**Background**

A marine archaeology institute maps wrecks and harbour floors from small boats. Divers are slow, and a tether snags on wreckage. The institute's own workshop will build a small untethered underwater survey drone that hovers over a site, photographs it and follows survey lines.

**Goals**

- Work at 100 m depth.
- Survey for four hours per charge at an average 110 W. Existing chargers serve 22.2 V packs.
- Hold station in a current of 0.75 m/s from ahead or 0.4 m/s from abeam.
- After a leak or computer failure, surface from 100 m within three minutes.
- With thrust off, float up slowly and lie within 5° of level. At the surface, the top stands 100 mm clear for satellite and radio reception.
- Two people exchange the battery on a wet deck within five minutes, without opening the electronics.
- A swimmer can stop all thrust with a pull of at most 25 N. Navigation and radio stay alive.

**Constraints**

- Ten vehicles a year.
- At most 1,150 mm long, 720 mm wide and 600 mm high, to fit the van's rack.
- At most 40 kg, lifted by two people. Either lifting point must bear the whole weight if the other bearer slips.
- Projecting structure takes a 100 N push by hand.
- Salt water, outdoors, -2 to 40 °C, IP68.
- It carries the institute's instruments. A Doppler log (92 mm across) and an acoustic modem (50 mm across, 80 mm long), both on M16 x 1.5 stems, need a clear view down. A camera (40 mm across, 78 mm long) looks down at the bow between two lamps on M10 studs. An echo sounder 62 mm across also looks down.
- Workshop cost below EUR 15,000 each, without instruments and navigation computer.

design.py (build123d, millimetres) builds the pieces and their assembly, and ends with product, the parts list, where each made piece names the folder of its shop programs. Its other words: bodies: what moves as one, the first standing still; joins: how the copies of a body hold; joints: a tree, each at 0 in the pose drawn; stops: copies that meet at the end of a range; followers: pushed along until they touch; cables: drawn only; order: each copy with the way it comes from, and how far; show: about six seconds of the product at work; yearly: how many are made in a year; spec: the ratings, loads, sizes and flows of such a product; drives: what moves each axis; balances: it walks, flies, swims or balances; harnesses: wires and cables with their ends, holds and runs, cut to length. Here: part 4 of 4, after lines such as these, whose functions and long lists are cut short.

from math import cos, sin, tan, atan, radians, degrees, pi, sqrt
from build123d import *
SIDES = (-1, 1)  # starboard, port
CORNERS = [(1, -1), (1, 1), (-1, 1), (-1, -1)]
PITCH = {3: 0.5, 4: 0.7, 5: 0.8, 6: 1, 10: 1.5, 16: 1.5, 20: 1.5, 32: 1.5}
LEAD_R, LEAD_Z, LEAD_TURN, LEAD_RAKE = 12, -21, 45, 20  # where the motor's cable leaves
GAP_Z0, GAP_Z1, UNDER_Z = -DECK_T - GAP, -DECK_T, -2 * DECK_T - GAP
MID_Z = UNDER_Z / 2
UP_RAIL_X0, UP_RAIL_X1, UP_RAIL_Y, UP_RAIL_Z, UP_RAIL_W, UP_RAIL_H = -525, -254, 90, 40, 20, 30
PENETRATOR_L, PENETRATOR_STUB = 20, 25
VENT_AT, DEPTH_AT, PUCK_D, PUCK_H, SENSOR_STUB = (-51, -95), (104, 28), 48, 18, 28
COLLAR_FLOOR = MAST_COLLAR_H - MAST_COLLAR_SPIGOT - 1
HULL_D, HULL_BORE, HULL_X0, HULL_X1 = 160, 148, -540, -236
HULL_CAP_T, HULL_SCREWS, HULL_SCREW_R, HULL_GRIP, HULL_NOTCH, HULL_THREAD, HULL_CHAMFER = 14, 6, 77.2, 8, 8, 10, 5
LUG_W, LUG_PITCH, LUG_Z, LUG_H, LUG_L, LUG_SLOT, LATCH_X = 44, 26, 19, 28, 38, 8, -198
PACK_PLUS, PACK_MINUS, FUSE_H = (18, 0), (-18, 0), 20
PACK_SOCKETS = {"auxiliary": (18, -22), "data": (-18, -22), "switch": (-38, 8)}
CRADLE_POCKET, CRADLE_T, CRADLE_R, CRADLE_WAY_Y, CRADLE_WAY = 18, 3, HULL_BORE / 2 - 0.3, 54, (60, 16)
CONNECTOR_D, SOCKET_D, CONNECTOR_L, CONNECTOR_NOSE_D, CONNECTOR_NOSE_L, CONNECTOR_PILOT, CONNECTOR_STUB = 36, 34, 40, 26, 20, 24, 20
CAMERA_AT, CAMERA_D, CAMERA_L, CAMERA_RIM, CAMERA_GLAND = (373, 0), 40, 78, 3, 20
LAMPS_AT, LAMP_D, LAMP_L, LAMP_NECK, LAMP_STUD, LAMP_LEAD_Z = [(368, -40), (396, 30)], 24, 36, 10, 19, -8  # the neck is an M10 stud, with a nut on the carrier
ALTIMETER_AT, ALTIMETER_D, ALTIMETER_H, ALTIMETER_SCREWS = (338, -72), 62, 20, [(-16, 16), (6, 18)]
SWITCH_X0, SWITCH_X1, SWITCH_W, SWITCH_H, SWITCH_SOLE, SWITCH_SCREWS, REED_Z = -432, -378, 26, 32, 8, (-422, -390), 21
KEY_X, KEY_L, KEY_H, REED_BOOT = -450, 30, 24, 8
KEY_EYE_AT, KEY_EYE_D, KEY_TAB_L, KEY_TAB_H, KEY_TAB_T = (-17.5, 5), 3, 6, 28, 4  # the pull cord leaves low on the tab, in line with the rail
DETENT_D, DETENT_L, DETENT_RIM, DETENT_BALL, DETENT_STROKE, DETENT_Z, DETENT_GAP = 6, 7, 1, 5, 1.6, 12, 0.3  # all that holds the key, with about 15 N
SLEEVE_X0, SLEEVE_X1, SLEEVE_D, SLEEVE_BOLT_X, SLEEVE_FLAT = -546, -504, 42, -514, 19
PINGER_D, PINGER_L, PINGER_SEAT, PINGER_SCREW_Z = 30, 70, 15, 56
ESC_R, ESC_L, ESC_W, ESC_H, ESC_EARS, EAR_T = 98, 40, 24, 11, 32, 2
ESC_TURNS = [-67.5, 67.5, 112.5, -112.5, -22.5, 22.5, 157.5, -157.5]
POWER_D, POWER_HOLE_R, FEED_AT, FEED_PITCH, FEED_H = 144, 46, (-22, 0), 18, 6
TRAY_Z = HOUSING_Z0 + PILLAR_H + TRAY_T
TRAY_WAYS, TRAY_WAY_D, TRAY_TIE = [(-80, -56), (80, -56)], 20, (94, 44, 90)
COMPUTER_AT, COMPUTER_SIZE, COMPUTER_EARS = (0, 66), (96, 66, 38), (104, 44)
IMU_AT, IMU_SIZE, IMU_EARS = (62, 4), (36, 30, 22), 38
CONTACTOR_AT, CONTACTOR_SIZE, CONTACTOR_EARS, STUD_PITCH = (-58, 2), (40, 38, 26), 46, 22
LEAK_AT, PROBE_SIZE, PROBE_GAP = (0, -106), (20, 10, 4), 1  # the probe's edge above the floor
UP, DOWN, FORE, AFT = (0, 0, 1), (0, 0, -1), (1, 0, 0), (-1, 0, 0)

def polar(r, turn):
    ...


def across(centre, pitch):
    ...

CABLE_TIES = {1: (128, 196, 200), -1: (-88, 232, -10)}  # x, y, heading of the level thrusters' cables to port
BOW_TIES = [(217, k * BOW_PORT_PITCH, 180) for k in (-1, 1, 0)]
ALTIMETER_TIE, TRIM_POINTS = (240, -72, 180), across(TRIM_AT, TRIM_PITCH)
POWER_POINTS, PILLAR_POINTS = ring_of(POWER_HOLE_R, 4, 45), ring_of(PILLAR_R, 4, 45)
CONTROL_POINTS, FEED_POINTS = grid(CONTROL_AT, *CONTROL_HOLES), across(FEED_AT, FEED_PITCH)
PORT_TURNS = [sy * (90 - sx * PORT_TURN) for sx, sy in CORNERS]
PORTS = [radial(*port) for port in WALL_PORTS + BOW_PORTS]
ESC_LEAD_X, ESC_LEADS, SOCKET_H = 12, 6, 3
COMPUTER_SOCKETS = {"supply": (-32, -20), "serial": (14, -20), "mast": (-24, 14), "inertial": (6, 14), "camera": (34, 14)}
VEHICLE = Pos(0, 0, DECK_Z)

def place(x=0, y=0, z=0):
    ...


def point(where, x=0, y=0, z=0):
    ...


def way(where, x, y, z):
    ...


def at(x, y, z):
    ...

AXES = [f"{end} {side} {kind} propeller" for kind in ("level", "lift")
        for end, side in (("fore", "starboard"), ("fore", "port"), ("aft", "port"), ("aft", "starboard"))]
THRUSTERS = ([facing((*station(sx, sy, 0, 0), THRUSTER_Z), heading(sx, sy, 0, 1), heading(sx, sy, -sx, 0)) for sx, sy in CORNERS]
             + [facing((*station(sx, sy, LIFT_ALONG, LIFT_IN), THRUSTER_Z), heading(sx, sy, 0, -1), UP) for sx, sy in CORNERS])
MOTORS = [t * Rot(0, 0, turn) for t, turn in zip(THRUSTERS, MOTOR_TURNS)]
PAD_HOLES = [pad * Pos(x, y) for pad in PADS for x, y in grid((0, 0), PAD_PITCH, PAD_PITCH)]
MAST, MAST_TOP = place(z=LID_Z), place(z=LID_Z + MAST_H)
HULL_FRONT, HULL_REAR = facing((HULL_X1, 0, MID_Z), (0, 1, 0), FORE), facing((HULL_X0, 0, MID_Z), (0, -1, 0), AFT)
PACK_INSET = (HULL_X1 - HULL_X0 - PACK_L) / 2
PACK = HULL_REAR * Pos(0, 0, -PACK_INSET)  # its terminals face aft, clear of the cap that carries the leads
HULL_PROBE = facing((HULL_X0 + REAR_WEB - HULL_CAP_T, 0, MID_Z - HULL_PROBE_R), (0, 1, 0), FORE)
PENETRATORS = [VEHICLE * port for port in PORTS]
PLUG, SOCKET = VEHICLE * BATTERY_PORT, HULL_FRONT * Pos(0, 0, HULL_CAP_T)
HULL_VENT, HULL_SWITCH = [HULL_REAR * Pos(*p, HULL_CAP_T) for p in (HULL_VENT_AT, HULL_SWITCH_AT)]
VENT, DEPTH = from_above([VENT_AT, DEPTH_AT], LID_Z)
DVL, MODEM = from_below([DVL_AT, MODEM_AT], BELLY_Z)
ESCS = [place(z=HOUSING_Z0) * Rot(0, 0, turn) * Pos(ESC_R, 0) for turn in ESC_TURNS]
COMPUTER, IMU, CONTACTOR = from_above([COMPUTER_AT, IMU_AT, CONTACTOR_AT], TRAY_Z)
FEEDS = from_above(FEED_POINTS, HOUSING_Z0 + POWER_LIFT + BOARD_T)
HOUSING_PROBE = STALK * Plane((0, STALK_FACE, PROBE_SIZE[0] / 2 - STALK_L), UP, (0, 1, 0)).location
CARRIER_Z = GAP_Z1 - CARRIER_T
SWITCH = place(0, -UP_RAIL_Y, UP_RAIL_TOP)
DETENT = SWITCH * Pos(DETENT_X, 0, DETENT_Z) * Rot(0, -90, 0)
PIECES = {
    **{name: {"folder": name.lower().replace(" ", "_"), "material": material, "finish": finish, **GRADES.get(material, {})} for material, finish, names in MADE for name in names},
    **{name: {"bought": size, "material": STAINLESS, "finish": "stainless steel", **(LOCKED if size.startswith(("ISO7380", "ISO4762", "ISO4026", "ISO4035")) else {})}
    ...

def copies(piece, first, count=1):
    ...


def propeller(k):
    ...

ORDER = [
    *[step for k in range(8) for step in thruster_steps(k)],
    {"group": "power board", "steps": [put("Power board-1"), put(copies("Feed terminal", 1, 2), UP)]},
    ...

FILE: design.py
JOINS = [
    *[[f"Shaft bush-{k + 1}", f"Bearing tube-{k // 2 + 1}", "press"] for k in range(16)],  # sold oversize for a reamed H7 seat, and drawn as fitted
    *[[f"{piece}-{n}", f"Bearing tube-{n}", "glue"] for n in range(1, 9) for piece in ("Motor base", "Motor stator")],
    *[[f"Pad insert-{k + 1}", f"Duct-{k // 4 + 1}", "press"] for k in range(len(PAD_HOLES))],  # knurled inserts are melted in, here and in the switch
    *[[insert, "Switch housing-1", "press"] for insert in copies("Switch insert", 1, 2)],
    *[[f"Lower rail plug-{n}", f"Lower rail-{n}", "press"] for n in (1, 2)], ["Upper rail plug-1", "Upper rail-2", "press"],
    *[[nut, "Upper deck-1", "press"] for nut in ["Clinch nut-1", *copies("Clinch nut", 6, 4)]], *[[nut, "Lower deck-1", "press"] for nut in copies("Clinch nut", 2, 4)],
    *[[terminal, "Power board-1", "solder"] for terminal in copies("Feed terminal", 1, 2)],
    ["Key detent-1", "Switch housing-1", "glue"], ["Leak probe-2", "Hull rear cap-1", "glue"],
    ["Mast dowel-1", "Housing lid-1", "press"], ["Stop switch-1", "Switch housing-1", "glue"],
    ["Key magnet-1", "Magnet key-1", "glue"], ["Pinger-1", "Pinger sleeve-1", "glue"],
    *[[f"Pack cushion-{k + 1}", f"Battery cradle-{k // 2 + 1}", "glue"] for k in range(4)],
    ["Leak probe-1", "Probe stalk-1", "glue"],
    *[[strap, held, "tie"] for strap in copies("Float strap", 1, 2) for held in ("Upper deck-1", "Lower ring float-1", "Upper ring float-1")],
    *[[strap, held, "tie"] for strap in copies("Beacon tie", 1, 2) for held in ("Beacon plate-1", "Beacon-1")],
    ["Fender tie-1", "Lower rail-1", "tie"], ["Fender tie-1", "Rail fender-1", "tie"],
]


# ---------------------------------------------------------------- wiring
# Rails
#   VBAT  battery, 22.2 V, behind the 50 A slow fuse, on 16 mm2 and 100 A contacts to the contactor: 40 A without end (the computer's limit for all
#         thrusters, by the current that the battery reports), 96 A for seconds
#   VBUS  VBAT behind the contactor; on the power board eight 15 A blade fuses, each to a 30 A speed controller and its motor (12 A peak)
#   VAUX  the battery's 7.5 A outlet; behind 5 A and a diode it is +22V (54 W, 3.1 A on an empty pack), with a fuse for each outlet:
#         computer and modem 2 A; camera, Doppler log, altimeter, each lamp, and stop switch with coil 1 A; pre-charge a 0.5 A resettable fuse
#   +5V   converter on the control board, 1 A: microcontroller, depth sensor, the leak probes of housing and hull
# The battery gives VBAT and VAUX only while the main switch on the hull is on and the plug's short pilot pin is home, so the connector mates,
# parts and lies open dead. Switched off, the battery tells the computer and waits 30 s for it to shut down.
# To arm, the microcontroller fills VBUS through 4.7 ohm, and closes the contactor once VBUS is within 4 V of the battery (the idle controllers'
# 0.4 A leave it 3.1 V short at most). A shorted bus draws 5 A and trips the resettable fuse, which passes no more than 1 A for long; the 7 W
# resistor bears 1.2 A. VBUS that stays up with the coil off is a welded contact, and the computer has the battery switch off.
# Coil and pre-charge both need the stop switch and the microcontroller: one pull at the magnet key cuts all thrusters, and leaves the computer
# and mast alive. The key goes on once the vehicle is afloat, and comes off before it is lifted.
# On a leak in housing or hull, or when the computer falls silent, the contactor stays closed: the microcontroller, which makes the pulses and
# reads the leak probes, drives the lift thrusters up.
# Only with no power or no microcontroller does it drift up on its reserve lift.
# Aerial and inertial unit (USB) hang on the computer, and so does the camera's Ethernet.

VOLTS, FEED_AMPS, AUX_AMPS, MOTOR_AMPS = 22.2, 40, 3.1, 8
FEED_WIRE, AUX_WIRE = "16 mm2 silicone", "AWG18 silicone"
PULSES = [f"PWM{n}" for n in range(1, 9)]
BUS_LINES = ["BUS_IN", "PRECHARGE"]
SERIAL = [f"{node}_{line}" for node in ("MCU", "DVL", "MODEM", "ALT", "BMS") for line in ("TX", "RX")] + ["GND", "GND"]
PACK_DATA, HULL_LEAK = ["BMS_TX", "BMS_RX", "PILOT"], ["HULL_LEAK", "GND"]
ETHERNET = {"ETH_TXP": "1", "ETH_TXN": "2", "ETH_RXP": "3", "ETH_RXN": "6"}  # RJ45 pins of 100BASE-TX
CONTROL_SOCKETS = {  # reference, place on the board, JST series, nets from pin 1
    "supply": ("J1", (-53, 24), "VH", ["VAUX", "GND"]),
    "coil": ("J2", (-25.5, 24), "PH", ["ARMED", "COIL"]),
    "computer": ("J3", (-14.5, 24), "XH", ["V_COMPUTER", "GND", None]),
    "pulses": ("J4", (5, 24), "PH", PULSES + ["GND"] + BUS_LINES),
    "serial": ("J5", (33, 24), "PH", SERIAL),
    "stop": ("J6", (-50, -24), "PH", ["V_STOP", "ARMED", None]),
    "doppler": ("J7", (-34, -24), "PH", ["V_DVL", "GND", "DVL_TX", "DVL_RX"]),
    "depth": ("J8", (-16, -24), "XH", ["+5V", "GND", "SDA", "SCL"]),
    "leak": ("J9", (1, -24), "PH", ["LEAK", "GND"]),
    "modem": ("J10", (24, -24), "PH", ["V_MODEM", "GND", "MODEM_TX", "MODEM_RX", None]),
    "altimeter": ("J11", (44, -24), "PH", ["V_ALT", "GND", "ALT_TX", "ALT_RX", None, None]),
    "starboard lamp": ("J12", (63, -13), "PH", ["V_LAMP1", "LAMP"]),
    "port lamp": ("J13", (63, 14), "PH", ["V_LAMP2", "LAMP"]),
    "hull": ("J14", (-38.5, 24), "XH", HULL_LEAK + PACK_DATA[:2] + ["GND"]),
    "camera": ("J15", (53, 24), "XH", ["V_CAMERA", "GND"]),
}
COLOURS = ["white", "green", "yellow", "blue", "orange", "violet", "grey", "brown"]


def end(copy, by, where, spot, out=UP, row=None, **more):
    return {"on": copy, "by": by, "at": point(where, *spot), "out": way(where, *out), **({"row": way(where, *row)} if row else {}), **more}


def wet_end(k):  # a penetrator is potted on its cable at the bench and the cores run through it; here the run is split in two
    return end(f"Penetrator-{k + 1}", "mould", PENETRATORS[k], (0, 0, PENETRATOR_L), after=FRAME_DONE)


def dry_end(k, pitch=1.6, aside=0):
    return end(f"Penetrator-{k + 1}", "lead", PENETRATORS[k], (0, aside, -PENETRATOR_STUB), DOWN, FORE, pitch=pitch)


def sensor_end(copy, where):
    return end(copy, "lead", where, (0, 0, -SENSOR_STUB), DOWN, FORE, pitch=1.4)


def computer_end(socket, by, **more):
    return end("Computer-1", by, COMPUTER, (*COMPUTER_SOCKETS[socket], COMPUTER_SIZE[2] + SOCKET_H), UP, FORE, **more)


def pack_end(socket, by):
    return end("Battery-1", by, PACK, (*PACK_SOCKETS[socket], SOCKET_H), UP, FORE)


def along_pack(y, side):
    """Through both cradles' ways, over or under the pack."""
    return [(x, y, MID_Z + side * CRADLE_WAY_Y) for x in (HULL_X1 - PACK_INSET + 4, (HULL_X0 + HULL_X1) / 2, HULL_X0 + PACK_INSET)]


def stud_end(sx, sy, **more):
    return end("Contactor-1", "ring M5", CONTACTOR, (sx * STUD_PITCH / 2, sy * STUD_PITCH / 2, CONTACTOR_SIZE[2]), (sx, 0, 0), UP, **more)


def supply_end(copy, where, x, y, **more):
    return end(copy, "lead", where, (x, y, -CONNECTOR_STUB), DOWN, FORE, **more)


def power_end(ref, **more):
    return {"board": "Power board-1", "ref": ref, **more}


def deck_tie(x, y, turn, d, deck="Lower"):
    """Holds a cable against a deck's underside."""
    return {"tie": f"{deck} deck-1", "at": at(x, y, {"Lower": UNDER_Z, "Upper": GAP_Z1}[deck] - d / 2 - 0.3), "along": [*polar(1, turn), 0], "after": FRAME_DONE}


def pillar_tie(k, turn, z):
    (x, y), (dx, dy) = PILLAR_POINTS[k], polar(6, turn)
    return {"tie": f"Tray pillar-{k + 1}", "at": at(x + dx, y + dy, z), "along": list(UP)}


def harness(name, after, a, b, route, cover=None, **conductors):
    """One run from a to b; its route lists free lengths, points and holds in turn."""
    holds = {f"tie{k}": stop for k, stop in enumerate(route) if isinstance(stop, dict)}
    run = ["a", *[f"tie{k}" if isinstance(stop, dict) else at(*stop) if isinstance(stop, tuple) else stop for k, stop in enumerate(route)], "b"]
    return {"name": name, "after": after, "ends": {"a": a, "b": b}, "holds": holds, "runs": [{"via": run, "cover": cover} if cover else run], **conductors}


def wires(nets, size, amps):
    colour = lambda k, net: "black" if net.endswith("GND") else "red" if net[0] in "+V" else COLOURS[k % len(COLOURS)]
    return [[net, f"a.{k + 1}", f"b.{k + 1}", f"{size} {colour(k, net)}", amps] for k, net in enumerate(nets) if net]


def cable(kind, d, nets, amps, far_pins=None, **more):
    return [{"kind": kind, "d": d, "from": "a", "to": "b", **more,
             "cores": [[net, str(k + 1), far_pins[net] if far_pins else str(k + 1), COLOURS[k], amps] for k, net in enumerate(nets) if net]}]


def ready_made(kind, d, amps):
    return [{"kind": kind, "d": d, "from": "a", "to": "b", "amps": amps}]


def control_loom(socket, other, route, amps, size="AWG26", cover="twisted", nets=None, laid=None):
    """A loom from under the tray is laid, tied and plugged there before the tray goes in; its upper plug follows afterwards."""
    ref, _, _, pins = CONTROL_SOCKETS[socket]
    board = {"board": "Control board-1", "ref": ref, "keyed": "pin count, lead length and a label", "fitted_in_place": other.get("on", "").startswith("Penetrator")}
    if laid in (FLOOR_DONE, FLOOR_ON):
        board["after"] = TRAY_DONE
    return harness(f"{socket.capitalize()} loom", laid or TRAY_DONE, other, board, route, cover, wires=wires(nets or pins, size, amps))


def thruster_harnesses(k):
    n, (sx, sy), esc, turn = k + 1, CORNERS[k % 4], ESCS[k], PORT_TURNS[k % 4]
    phases, driver = [f"M{n}{phase}" for phase in "UVW"], f"Speed controller-{n}"
    rake = polar(1, -LEAD_RAKE)
    motor = end(f"Motor stator-{n}", "lead", MOTORS[k] * Rot(0, 0, LEAD_TURN), (LEAD_R, 0, LEAD_Z), (rake[0], 0, rake[1]))
    x, y, along = CABLE_TIES[sx]
    hold = deck_tie(x, sy * y, sy * along, MOTOR_CABLE_D)
    route = [98] if k >= 4 else [120, hold, 150] if sx > 0 else [98, hold, 175, (-56, sy * 208, -80), (-96, sy * 172, -84)]
    arch = (*polar(86, (turn + 3 * ESC_TURNS[k]) / 4), -78)
    return [
        harness(f"Thruster {n} cable", f"Motor stator-{n}", motor, wet_end(k), route, cables=cable("3x1.5 black PUR cable", MOTOR_CABLE_D, phases, MOTOR_AMPS)),
        harness(f"Thruster {n} phases", FLOOR_ON, {**dry_end(k, 7), "by": "bullet"}, end(driver, "lead", esc, (ESC_LEAD_X, 0, ESC_H), UP, (0, 1, 0), pitch=4),
                [90, arch], wires=wires(phases, "AWG16 silicone", MOTOR_AMPS)),  # the bullets lie at the penetrator, above the water that a leak lets in
        harness(f"Driver {n} supply", "Unit screw-1", end(driver, "lead", esc, (-ESC_LEAD_X, -ESC_LEADS, ESC_H), UP, (0, 1, 0), pitch=4), power_end(f"J1{n}"),
                [60], wires=wires(["GND", f"VM{n}"], "AWG16 silicone", MOTOR_AMPS)),
        harness(f"Driver {n} pulse", "Unit screw-1", end(driver, "lead", esc, (-ESC_LEAD_X, ESC_LEADS, ESC_H), UP, (0, 1, 0), pitch=1.4), power_end(f"J2{n}"),
                [45], "twisted", wires=wires([f"PWM{n}", "GND"], "AWG26", 0.01)),
    ]


def feed_harnesses(k, pole, net, bus):
    """One pole, from the battery's stud through the connector and the contactor to the power board."""
    side, heavy = SIDES[k], lambda name: wires([name], FEED_WIRE, FEED_AMPS)
    stud = end(("Main fuse-1", "Battery-1")[k], "ring M5", PACK, (*(PACK_PLUS, PACK_MINUS)[k], FUSE_H), (0, 1, 0), UP)
    terminal = end(f"Feed terminal-{k + 1}", "ring M5", FEEDS[k], (0, 0, FEED_H), FORE, UP)
    return [
        harness(f"Battery {pole}", "@pack", supply_end("Supply socket-1", SOCKET, side * 4.5, 4), stud, [330, *along_pack(side * PACK_PLUS[0], 1)], wires=heavy(net)),
        harness(f"Inlet {pole}", TRAY_DONE, supply_end("Supply plug-1", PLUG, -side * 4.5, 4), stud_end(-1, side), [45], wires=heavy(net)),
        harness(f"Thruster feed {pole}", "Unit screw-1", terminal, stud_end(1, side, after=TRAY_DONE), [135, (10, FEED_POINTS[k][1], TRAY_Z)], wires=heavy(bus)),
    ]


FRAME_DONE, FLOOR_DONE, FLOOR_ON, TRAY_DONE, MOTOR_CABLE_D = "Camera screw-1", "Tray pillar-1", "Rim screw-1", "Tray screw-1", 7
HARNESSES = [
    *[h for k in range(8) for h in thruster_harnesses(k)],
    *feed_harnesses(0, "plus", "VBAT", "VBUS"), *feed_harnesses(1, "minus", "GND", "GND"),
    harness("Battery auxiliary", "@pack", supply_end("Supply socket-1", SOCKET, -6, -4, pitch=2.5), pack_end("auxiliary", "JST VH 2"),
            [325, *along_pack(-18, -1)], "twisted", wires=wires(["VAUX", "GND"], AUX_WIRE, AUX_AMPS)),
    harness("Battery data", "@pack", supply_end("Supply socket-1", SOCKET, 6, -4, pitch=1.4), pack_end("data", "JST PH 3"),
            [325, *along_pack(18, -1)], "twisted", wires=wires(PACK_DATA, "AWG26", 0.01)),
    harness("Hull leak", "@pack", supply_end("Supply socket-1", SOCKET, 0, -8, pitch=1.4), end("Leak probe-2", "JST PH 2", HULL_PROBE, (0, 0, 4), UP, FORE),
            [400, *along_pack(0, -1), (-505, -30, -70)], "twisted", wires=wires(HULL_LEAK, "AWG26", 0.01)),
    harness("Main switch lead", "Hull tube-1", end("Main switch-1", "lead", HULL_SWITCH, (0, 0, -PENETRATOR_STUB), DOWN, FORE, pitch=1.4), pack_end("switch", "JST XH 2"),
            [130, (-512, 45, -55)], "twisted", wires=wires(["PACK_ON", "GND"], "AWG26", 0.01)),
    control_loom("supply", supply_end("Supply plug-1", PLUG, 6, -4, pitch=2.5), [125, (-98, -26, -28), (-85, -34, 0), (-65, -38, 4)], AUX_AMPS, AUX_WIRE),
    control_loom("hull", supply_end("Supply plug-1", PLUG, -2, -7, pitch=1.4), [150, (-92, -14, -38), (-84, -28, -14), (-58, -28, 10)], 0.01, cover="braid",
                 nets=HULL_LEAK + PACK_DATA[:2] + ["PILOT>GND"]),
    control_loom("coil", end("Contactor-1", "lead", CONTACTOR, (0, -15, CONTACTOR_SIZE[2]), UP, FORE, pitch=1.4), [70], 0.15, "AWG24"),
    control_loom("computer", computer_end("supply", "Micro-Fit 2x1"), [120], 0.7, "AWG22"),
    control_loom("pulses", power_end("J2"), [140, (26, 0, -40), (18, -18, -6)], 0.01, cover="braid", nets=PULSES + ["RETURN>GND"] + BUS_LINES, laid=FLOOR_DONE),
    control_loom("serial", computer_end("serial", "JST PH 12"), [120], 0.01, cover="braid"),
    control_loom("stop", dry_end(9), [165, (-90, -40, 40), (-55, -80, 5)], 0.15, "AWG24"),
    control_loom("doppler", sensor_end("Doppler log-1", DVL), [85, pillar_tie(2, 150, -72), 135, (*TRAY_WAYS[0], TRAY_Z), (-62, -70, -4)], 0.2, "AWG24", laid=FLOOR_DONE),
    control_loom("depth", sensor_end("Depth sensor-1", DEPTH), [280, (80, 20, 45), (20, -10, 45), (-14, -70, 25)], 0.01),
    control_loom("leak", end("Leak probe-1", "lead", HOUSING_PROBE, (PROBE_SIZE[0] / 2, 0, PROBE_SIZE[2] / 2), FORE, (0, 1, 0), pitch=1.4),
                 [118, (*LEAK_AT, TRAY_Z), (0, -97, -12)], 0.01, laid="Unit screw-19"),
    control_loom("modem", sensor_end("Acoustic modem-1", MODEM), [95, pillar_tie(3, -10, -78), 150, (*across(TRAY_WAYS[1], 8)[0], TRAY_Z), (56, -74, 0)], 0.3, "AWG24", laid=FLOOR_DONE),
    control_loom("altimeter", dry_end(8), [105, pillar_tie(3, 40, -70), 130, (*across(TRAY_WAYS[1], 8)[1], TRAY_Z), (70, -76, -6)], 0.05, "AWG24", laid=FLOOR_ON),
    control_loom("starboard lamp", dry_end(10), [110, (108, -50, -18), (74, -68, -10)], 0.45, "AWG24"),
    control_loom("port lamp", dry_end(11), [135, (96, 10, -30), (74, -44, -10)], 0.45, "AWG24"),
    control_loom("camera", dry_end(12, 1.4, -2.5), [110, (98, -18, -22), (76, -32, 0)], 0.2),
    harness("Camera lead", TRAY_DONE, dry_end(12, aside=1.5), computer_end("camera", "RJ45", fitted_in_place=True),
            [68, {"tie": "Tray-1", "at": at(*TRAY_TIE[:2], TRAY_Z + 2.2), "along": [*polar(1, TRAY_TIE[2]), 0]}, 170, (80, 80, 0), (58, 82, 46)],
            cables=cable("Cat6 slim", 3.8, ETHERNET, 0.01, ETHERNET)),
    harness("Inertial lead", TRAY_DONE, end("Inertial unit-1", "lead", IMU, (0, 0, IMU_SIZE[2])), computer_end("inertial", "USB-C"), [145], cables=ready_made("USB cable", 3, 0.1)),
    harness("Aerial lead", TRAY_DONE, end("Aerial-1", "lead", MAST_TOP, (0, 0, COLLAR_FLOOR), DOWN), computer_end("mast", "USB-C"),
            [375, (0, 0, 75), (-45, 10, 48), (-50, 60, 48)], cables=ready_made("USB cable", 3, 0.2)),
    harness("Stop cable", FRAME_DONE, end("Stop switch-1", "lead", SWITCH, (SWITCH_X1 + REED_BOOT, 0, REED_Z), FORE), wet_end(9), [246, (-312, -80, 92), (-260, -55, 94), (-212, -24, 78)],
            cables=cable("2x0.34 white PUR cable", 5, CONTROL_SOCKETS["stop"][3], 0.15, colour="white")),
    harness("Camera cable", FRAME_DONE, end("Camera gland-1", "lead", VEHICLE, (*CAMERA_AT, GAP_Z1 + CAMERA_GLAND)), wet_end(12),
            [180, (352, -4, 35), (318, -12, 16), (280, -12, -2), deck_tie(*BOW_TIES[2], 4, "Upper"), 65],
            cables=cable("Cat6 black PUR", 4, [*ETHERNET, *CONTROL_SOCKETS["camera"][3]], 0.2)),
    *[harness(f"{side.capitalize()} lamp cable", FRAME_DONE, end(f"Lamp-{k + 1}", "lead", place(*LAMPS_AT[k], CARRIER_Z), (-LAMP_D / 2, 0, LAMP_LEAD_Z), AFT), wet_end(10 + k),
              [(150, 175)[k], deck_tie(*BOW_TIES[k], 4.6, "Upper"), 65], cables=cable("2x0.34 black PUR cable", 4.6, CONTROL_SOCKETS[f"{side} lamp"][3], 0.45)) for k, side in enumerate(("starboard", "port"))],
    harness("Altimeter cable", FRAME_DONE, end("Altimeter-1", "lead", place(*ALTIMETER_AT, UNDER_Z), (-ALTIMETER_D / 2, 0, -4), AFT), wet_end(8),
            [70, deck_tie(*ALTIMETER_TIE, 4.6), 120], cables=cable("4x0.25 black PUR cable", 4.6, CONTROL_SOCKETS["altimeter"][3], 0.05)),
]


def mission(*legs):
    """Each leg gives the thrust ahead to starboard and to port, the thrust upward, and its seconds; left-handed propellers turn the other way."""
    turns = [0] * len(AXES)
    for starboard, port, up, seconds in legs:
        shares = [-starboard, -port, -port, -starboard] + [up] * 4
        turns = [turn + 540 * share * seconds * (-1) ** k for k, (turn, share) in enumerate(zip(turns, shares))]
        yield {"move": dict(zip(AXES, turns)), "seconds": seconds, "steady": True}


HULL = ["Hull tube-1", "Hull front cap-1", "Hull rear cap-1", "Hull grip-1", "Hull lug-1", "Hull vent-1", "Main switch-1", "Battery-1", "Main fuse-1", "Supply socket-1",
        "Flange O-ring-2", "Anode-3", "Leak probe-2", "Hull nose block-1", *copies("Flange screw", 5, 4), *copies("Dock screw", 3, 2), *copies("Penetrator nut", len(PORTS) + 1, 2),
        *copies("Penetrator O-ring", len(PORTS) + 1, 2), *copies("Hull O-ring", 1, 4), *copies("Hull screw", 1, 2 * HULL_SCREWS), *copies("Battery cradle", 1, 2),
        *copies("Pack cushion", 1, 4), *copies("Terminal nut", 1, 2), *copies("Lug screw", 1, 2), *copies("Socket screw", 11, 3)]
UNSCREWED = 14 * 360
HAND_JOINTS = [
    {"name": "hull lock", "type": "screw", "on": "frame", "moves": "hull lock", "at": at(LATCH_X, 0, 0), "axis": list(UP), "pitch": PITCH[5], "range": [0, UNSCREWED], "comes_out": True},
    {"name": "battery hull", "type": "slide", "on": "frame", "moves": "battery hull", "at": point(HULL_FRONT), "axis": list(AFT), "range": [0, 180], "comes_out": True,
     "after": {"hull lock": UNSCREWED}, "holds_by": ["Hull thumb screw-1", "Hull lug-1"]},
    {"name": "stop key", "type": "slide", "on": "frame", "moves": "stop key", "at": point(SWITCH, KEY_X, 0, SWITCH_SOLE), "axis": [0, -1, 0], "range": [-20, 20], "comes_out": True,
     "holds_by": ["Key detent ball-1", "Magnet key-1"]},
    {"name": "key detent", "type": "slide", "on": "frame", "moves": "key detent", "at": point(DETENT), "axis": list(FORE), "range": [0, DETENT_STROKE]},
]
PINGER_END = SLEEVE_X0 + PINGER_SEAT - PINGER_L
product = {
    "name": "Underwater survey drone (hovering AUV with eight thrusters)",
    "yearly": 10,
    "pieces": PIECES,
    "bodies": {"frame": [], "battery hull": HULL, "hull lock": ["Hull thumb screw-1"], "stop key": ["Magnet key-1", "Key magnet-1"],
               "key detent": ["Key detent ball-1"],
               **{axis: [f"Motor rotor-{k + 1}", propeller(k), f"Shaft collar-{k + 1}", f"Collar set screw-{k + 1}", *copies("Hub screw", 2 * k + 1, 2)]
                  for k, axis in enumerate(AXES)}},
    "joins": JOINS,
    "joints": [{"name": axis, "type": "hinge", "on": "frame", "moves": axis, "at": point(t), "axis": way(t, *UP)} for axis, t in zip(AXES, THRUSTERS)] + HAND_JOINTS,
    "stops": [{"joint": "battery hull", "at": 0, "between": ["Hull nose block-1", "Hull dock-1"]}],
    "followers": [{"joint": "key detent", "between": ["Key detent ball-1", "Magnet key-1"], "toward": -1}],
    "drives": [{"joint": axis, "by": [f"Motor stator-{k + 1}", f"Motor rotor-{k + 1}"], "rated": 0.35, "peak": 0.5, "speed": 3600 * 6} for k, axis in enumerate(AXES)],
    # The modem stands proud of the skids, which only fend off the seabed. Ashore the vehicle lies on three chocks 150 high, under both lower rails
    # and the trim weights, whose undersides are level. A fourth, hollowed for the battery hull, stands astern.
    # Each of two bearers takes a handle; the battery hull stays in for lifting.
    "balances": True,  # it swims, righted by its buoyancy
    "harnesses": HARNESSES,
    "cables": [{"d": 4, "finish": "#e8456a plastic", "through": [
        ["frame", at(PINGER_END, -UP_RAIL_Y, UP_RAIL_Z + 8), [-1, 0, 0]], ["frame", at(PINGER_END - 32, -UP_RAIL_Y, 22), [0, 0, -1]],
        ["frame", at(PINGER_END, -UP_RAIL_Y, -2), [1, 0, 0]], ["frame", at(SLEEVE_X0, -UP_RAIL_Y, UP_RAIL_Z - 18), [1, 0, 0.5]]]},
        {"d": 2.5, "finish": "white plastic", "through": [  # the key's pull cord, tied round the sleeve's wing nut
            ["stop key", point(SWITCH, KEY_X + KEY_EYE_AT[0], 0, SWITCH_SOLE + KEY_EYE_AT[1]), [0, 1, 0]], ["frame", point(SWITCH, KEY_X - 34, 22, 8), [-1, 0, -0.6]],
            ["frame", at(SLEEVE_BOLT_X, 5 - UP_RAIL_Y, UP_RAIL_Z + SLEEVE_FLAT + 3.5), [-1, -0.3, 0]]]}],
    "order": ORDER,
    "show": [
        {"light": True, "seconds": 0.5},
        *mission((0, 0, -1, 1.5),  # dive
                 (1, 1, -0.25, 2),  # run a survey line
                 (1, -1, -0.25, 1),  # turn on the spot
                 (0, 0, 1, 1.5)),  # surface
    ],
    "spec": {"grams": 36000, "depth_m": 100, "volts": 22.2, "watts": 110, "run_hours": 4, "ip": 68, "use": "outdoor, wet, salt water", "celsius": [-2, 40], "rpm": 3600,
             "loads": [{"on": handle, "newtons": 392, "way": list(UP)} for handle in copies("Handle", 1, 2)]  # 40 kg on either handle
             + [{"on": "Hull grip-1", "newtons": 250, "way": list(AFT)}]},  # parting the connector
}
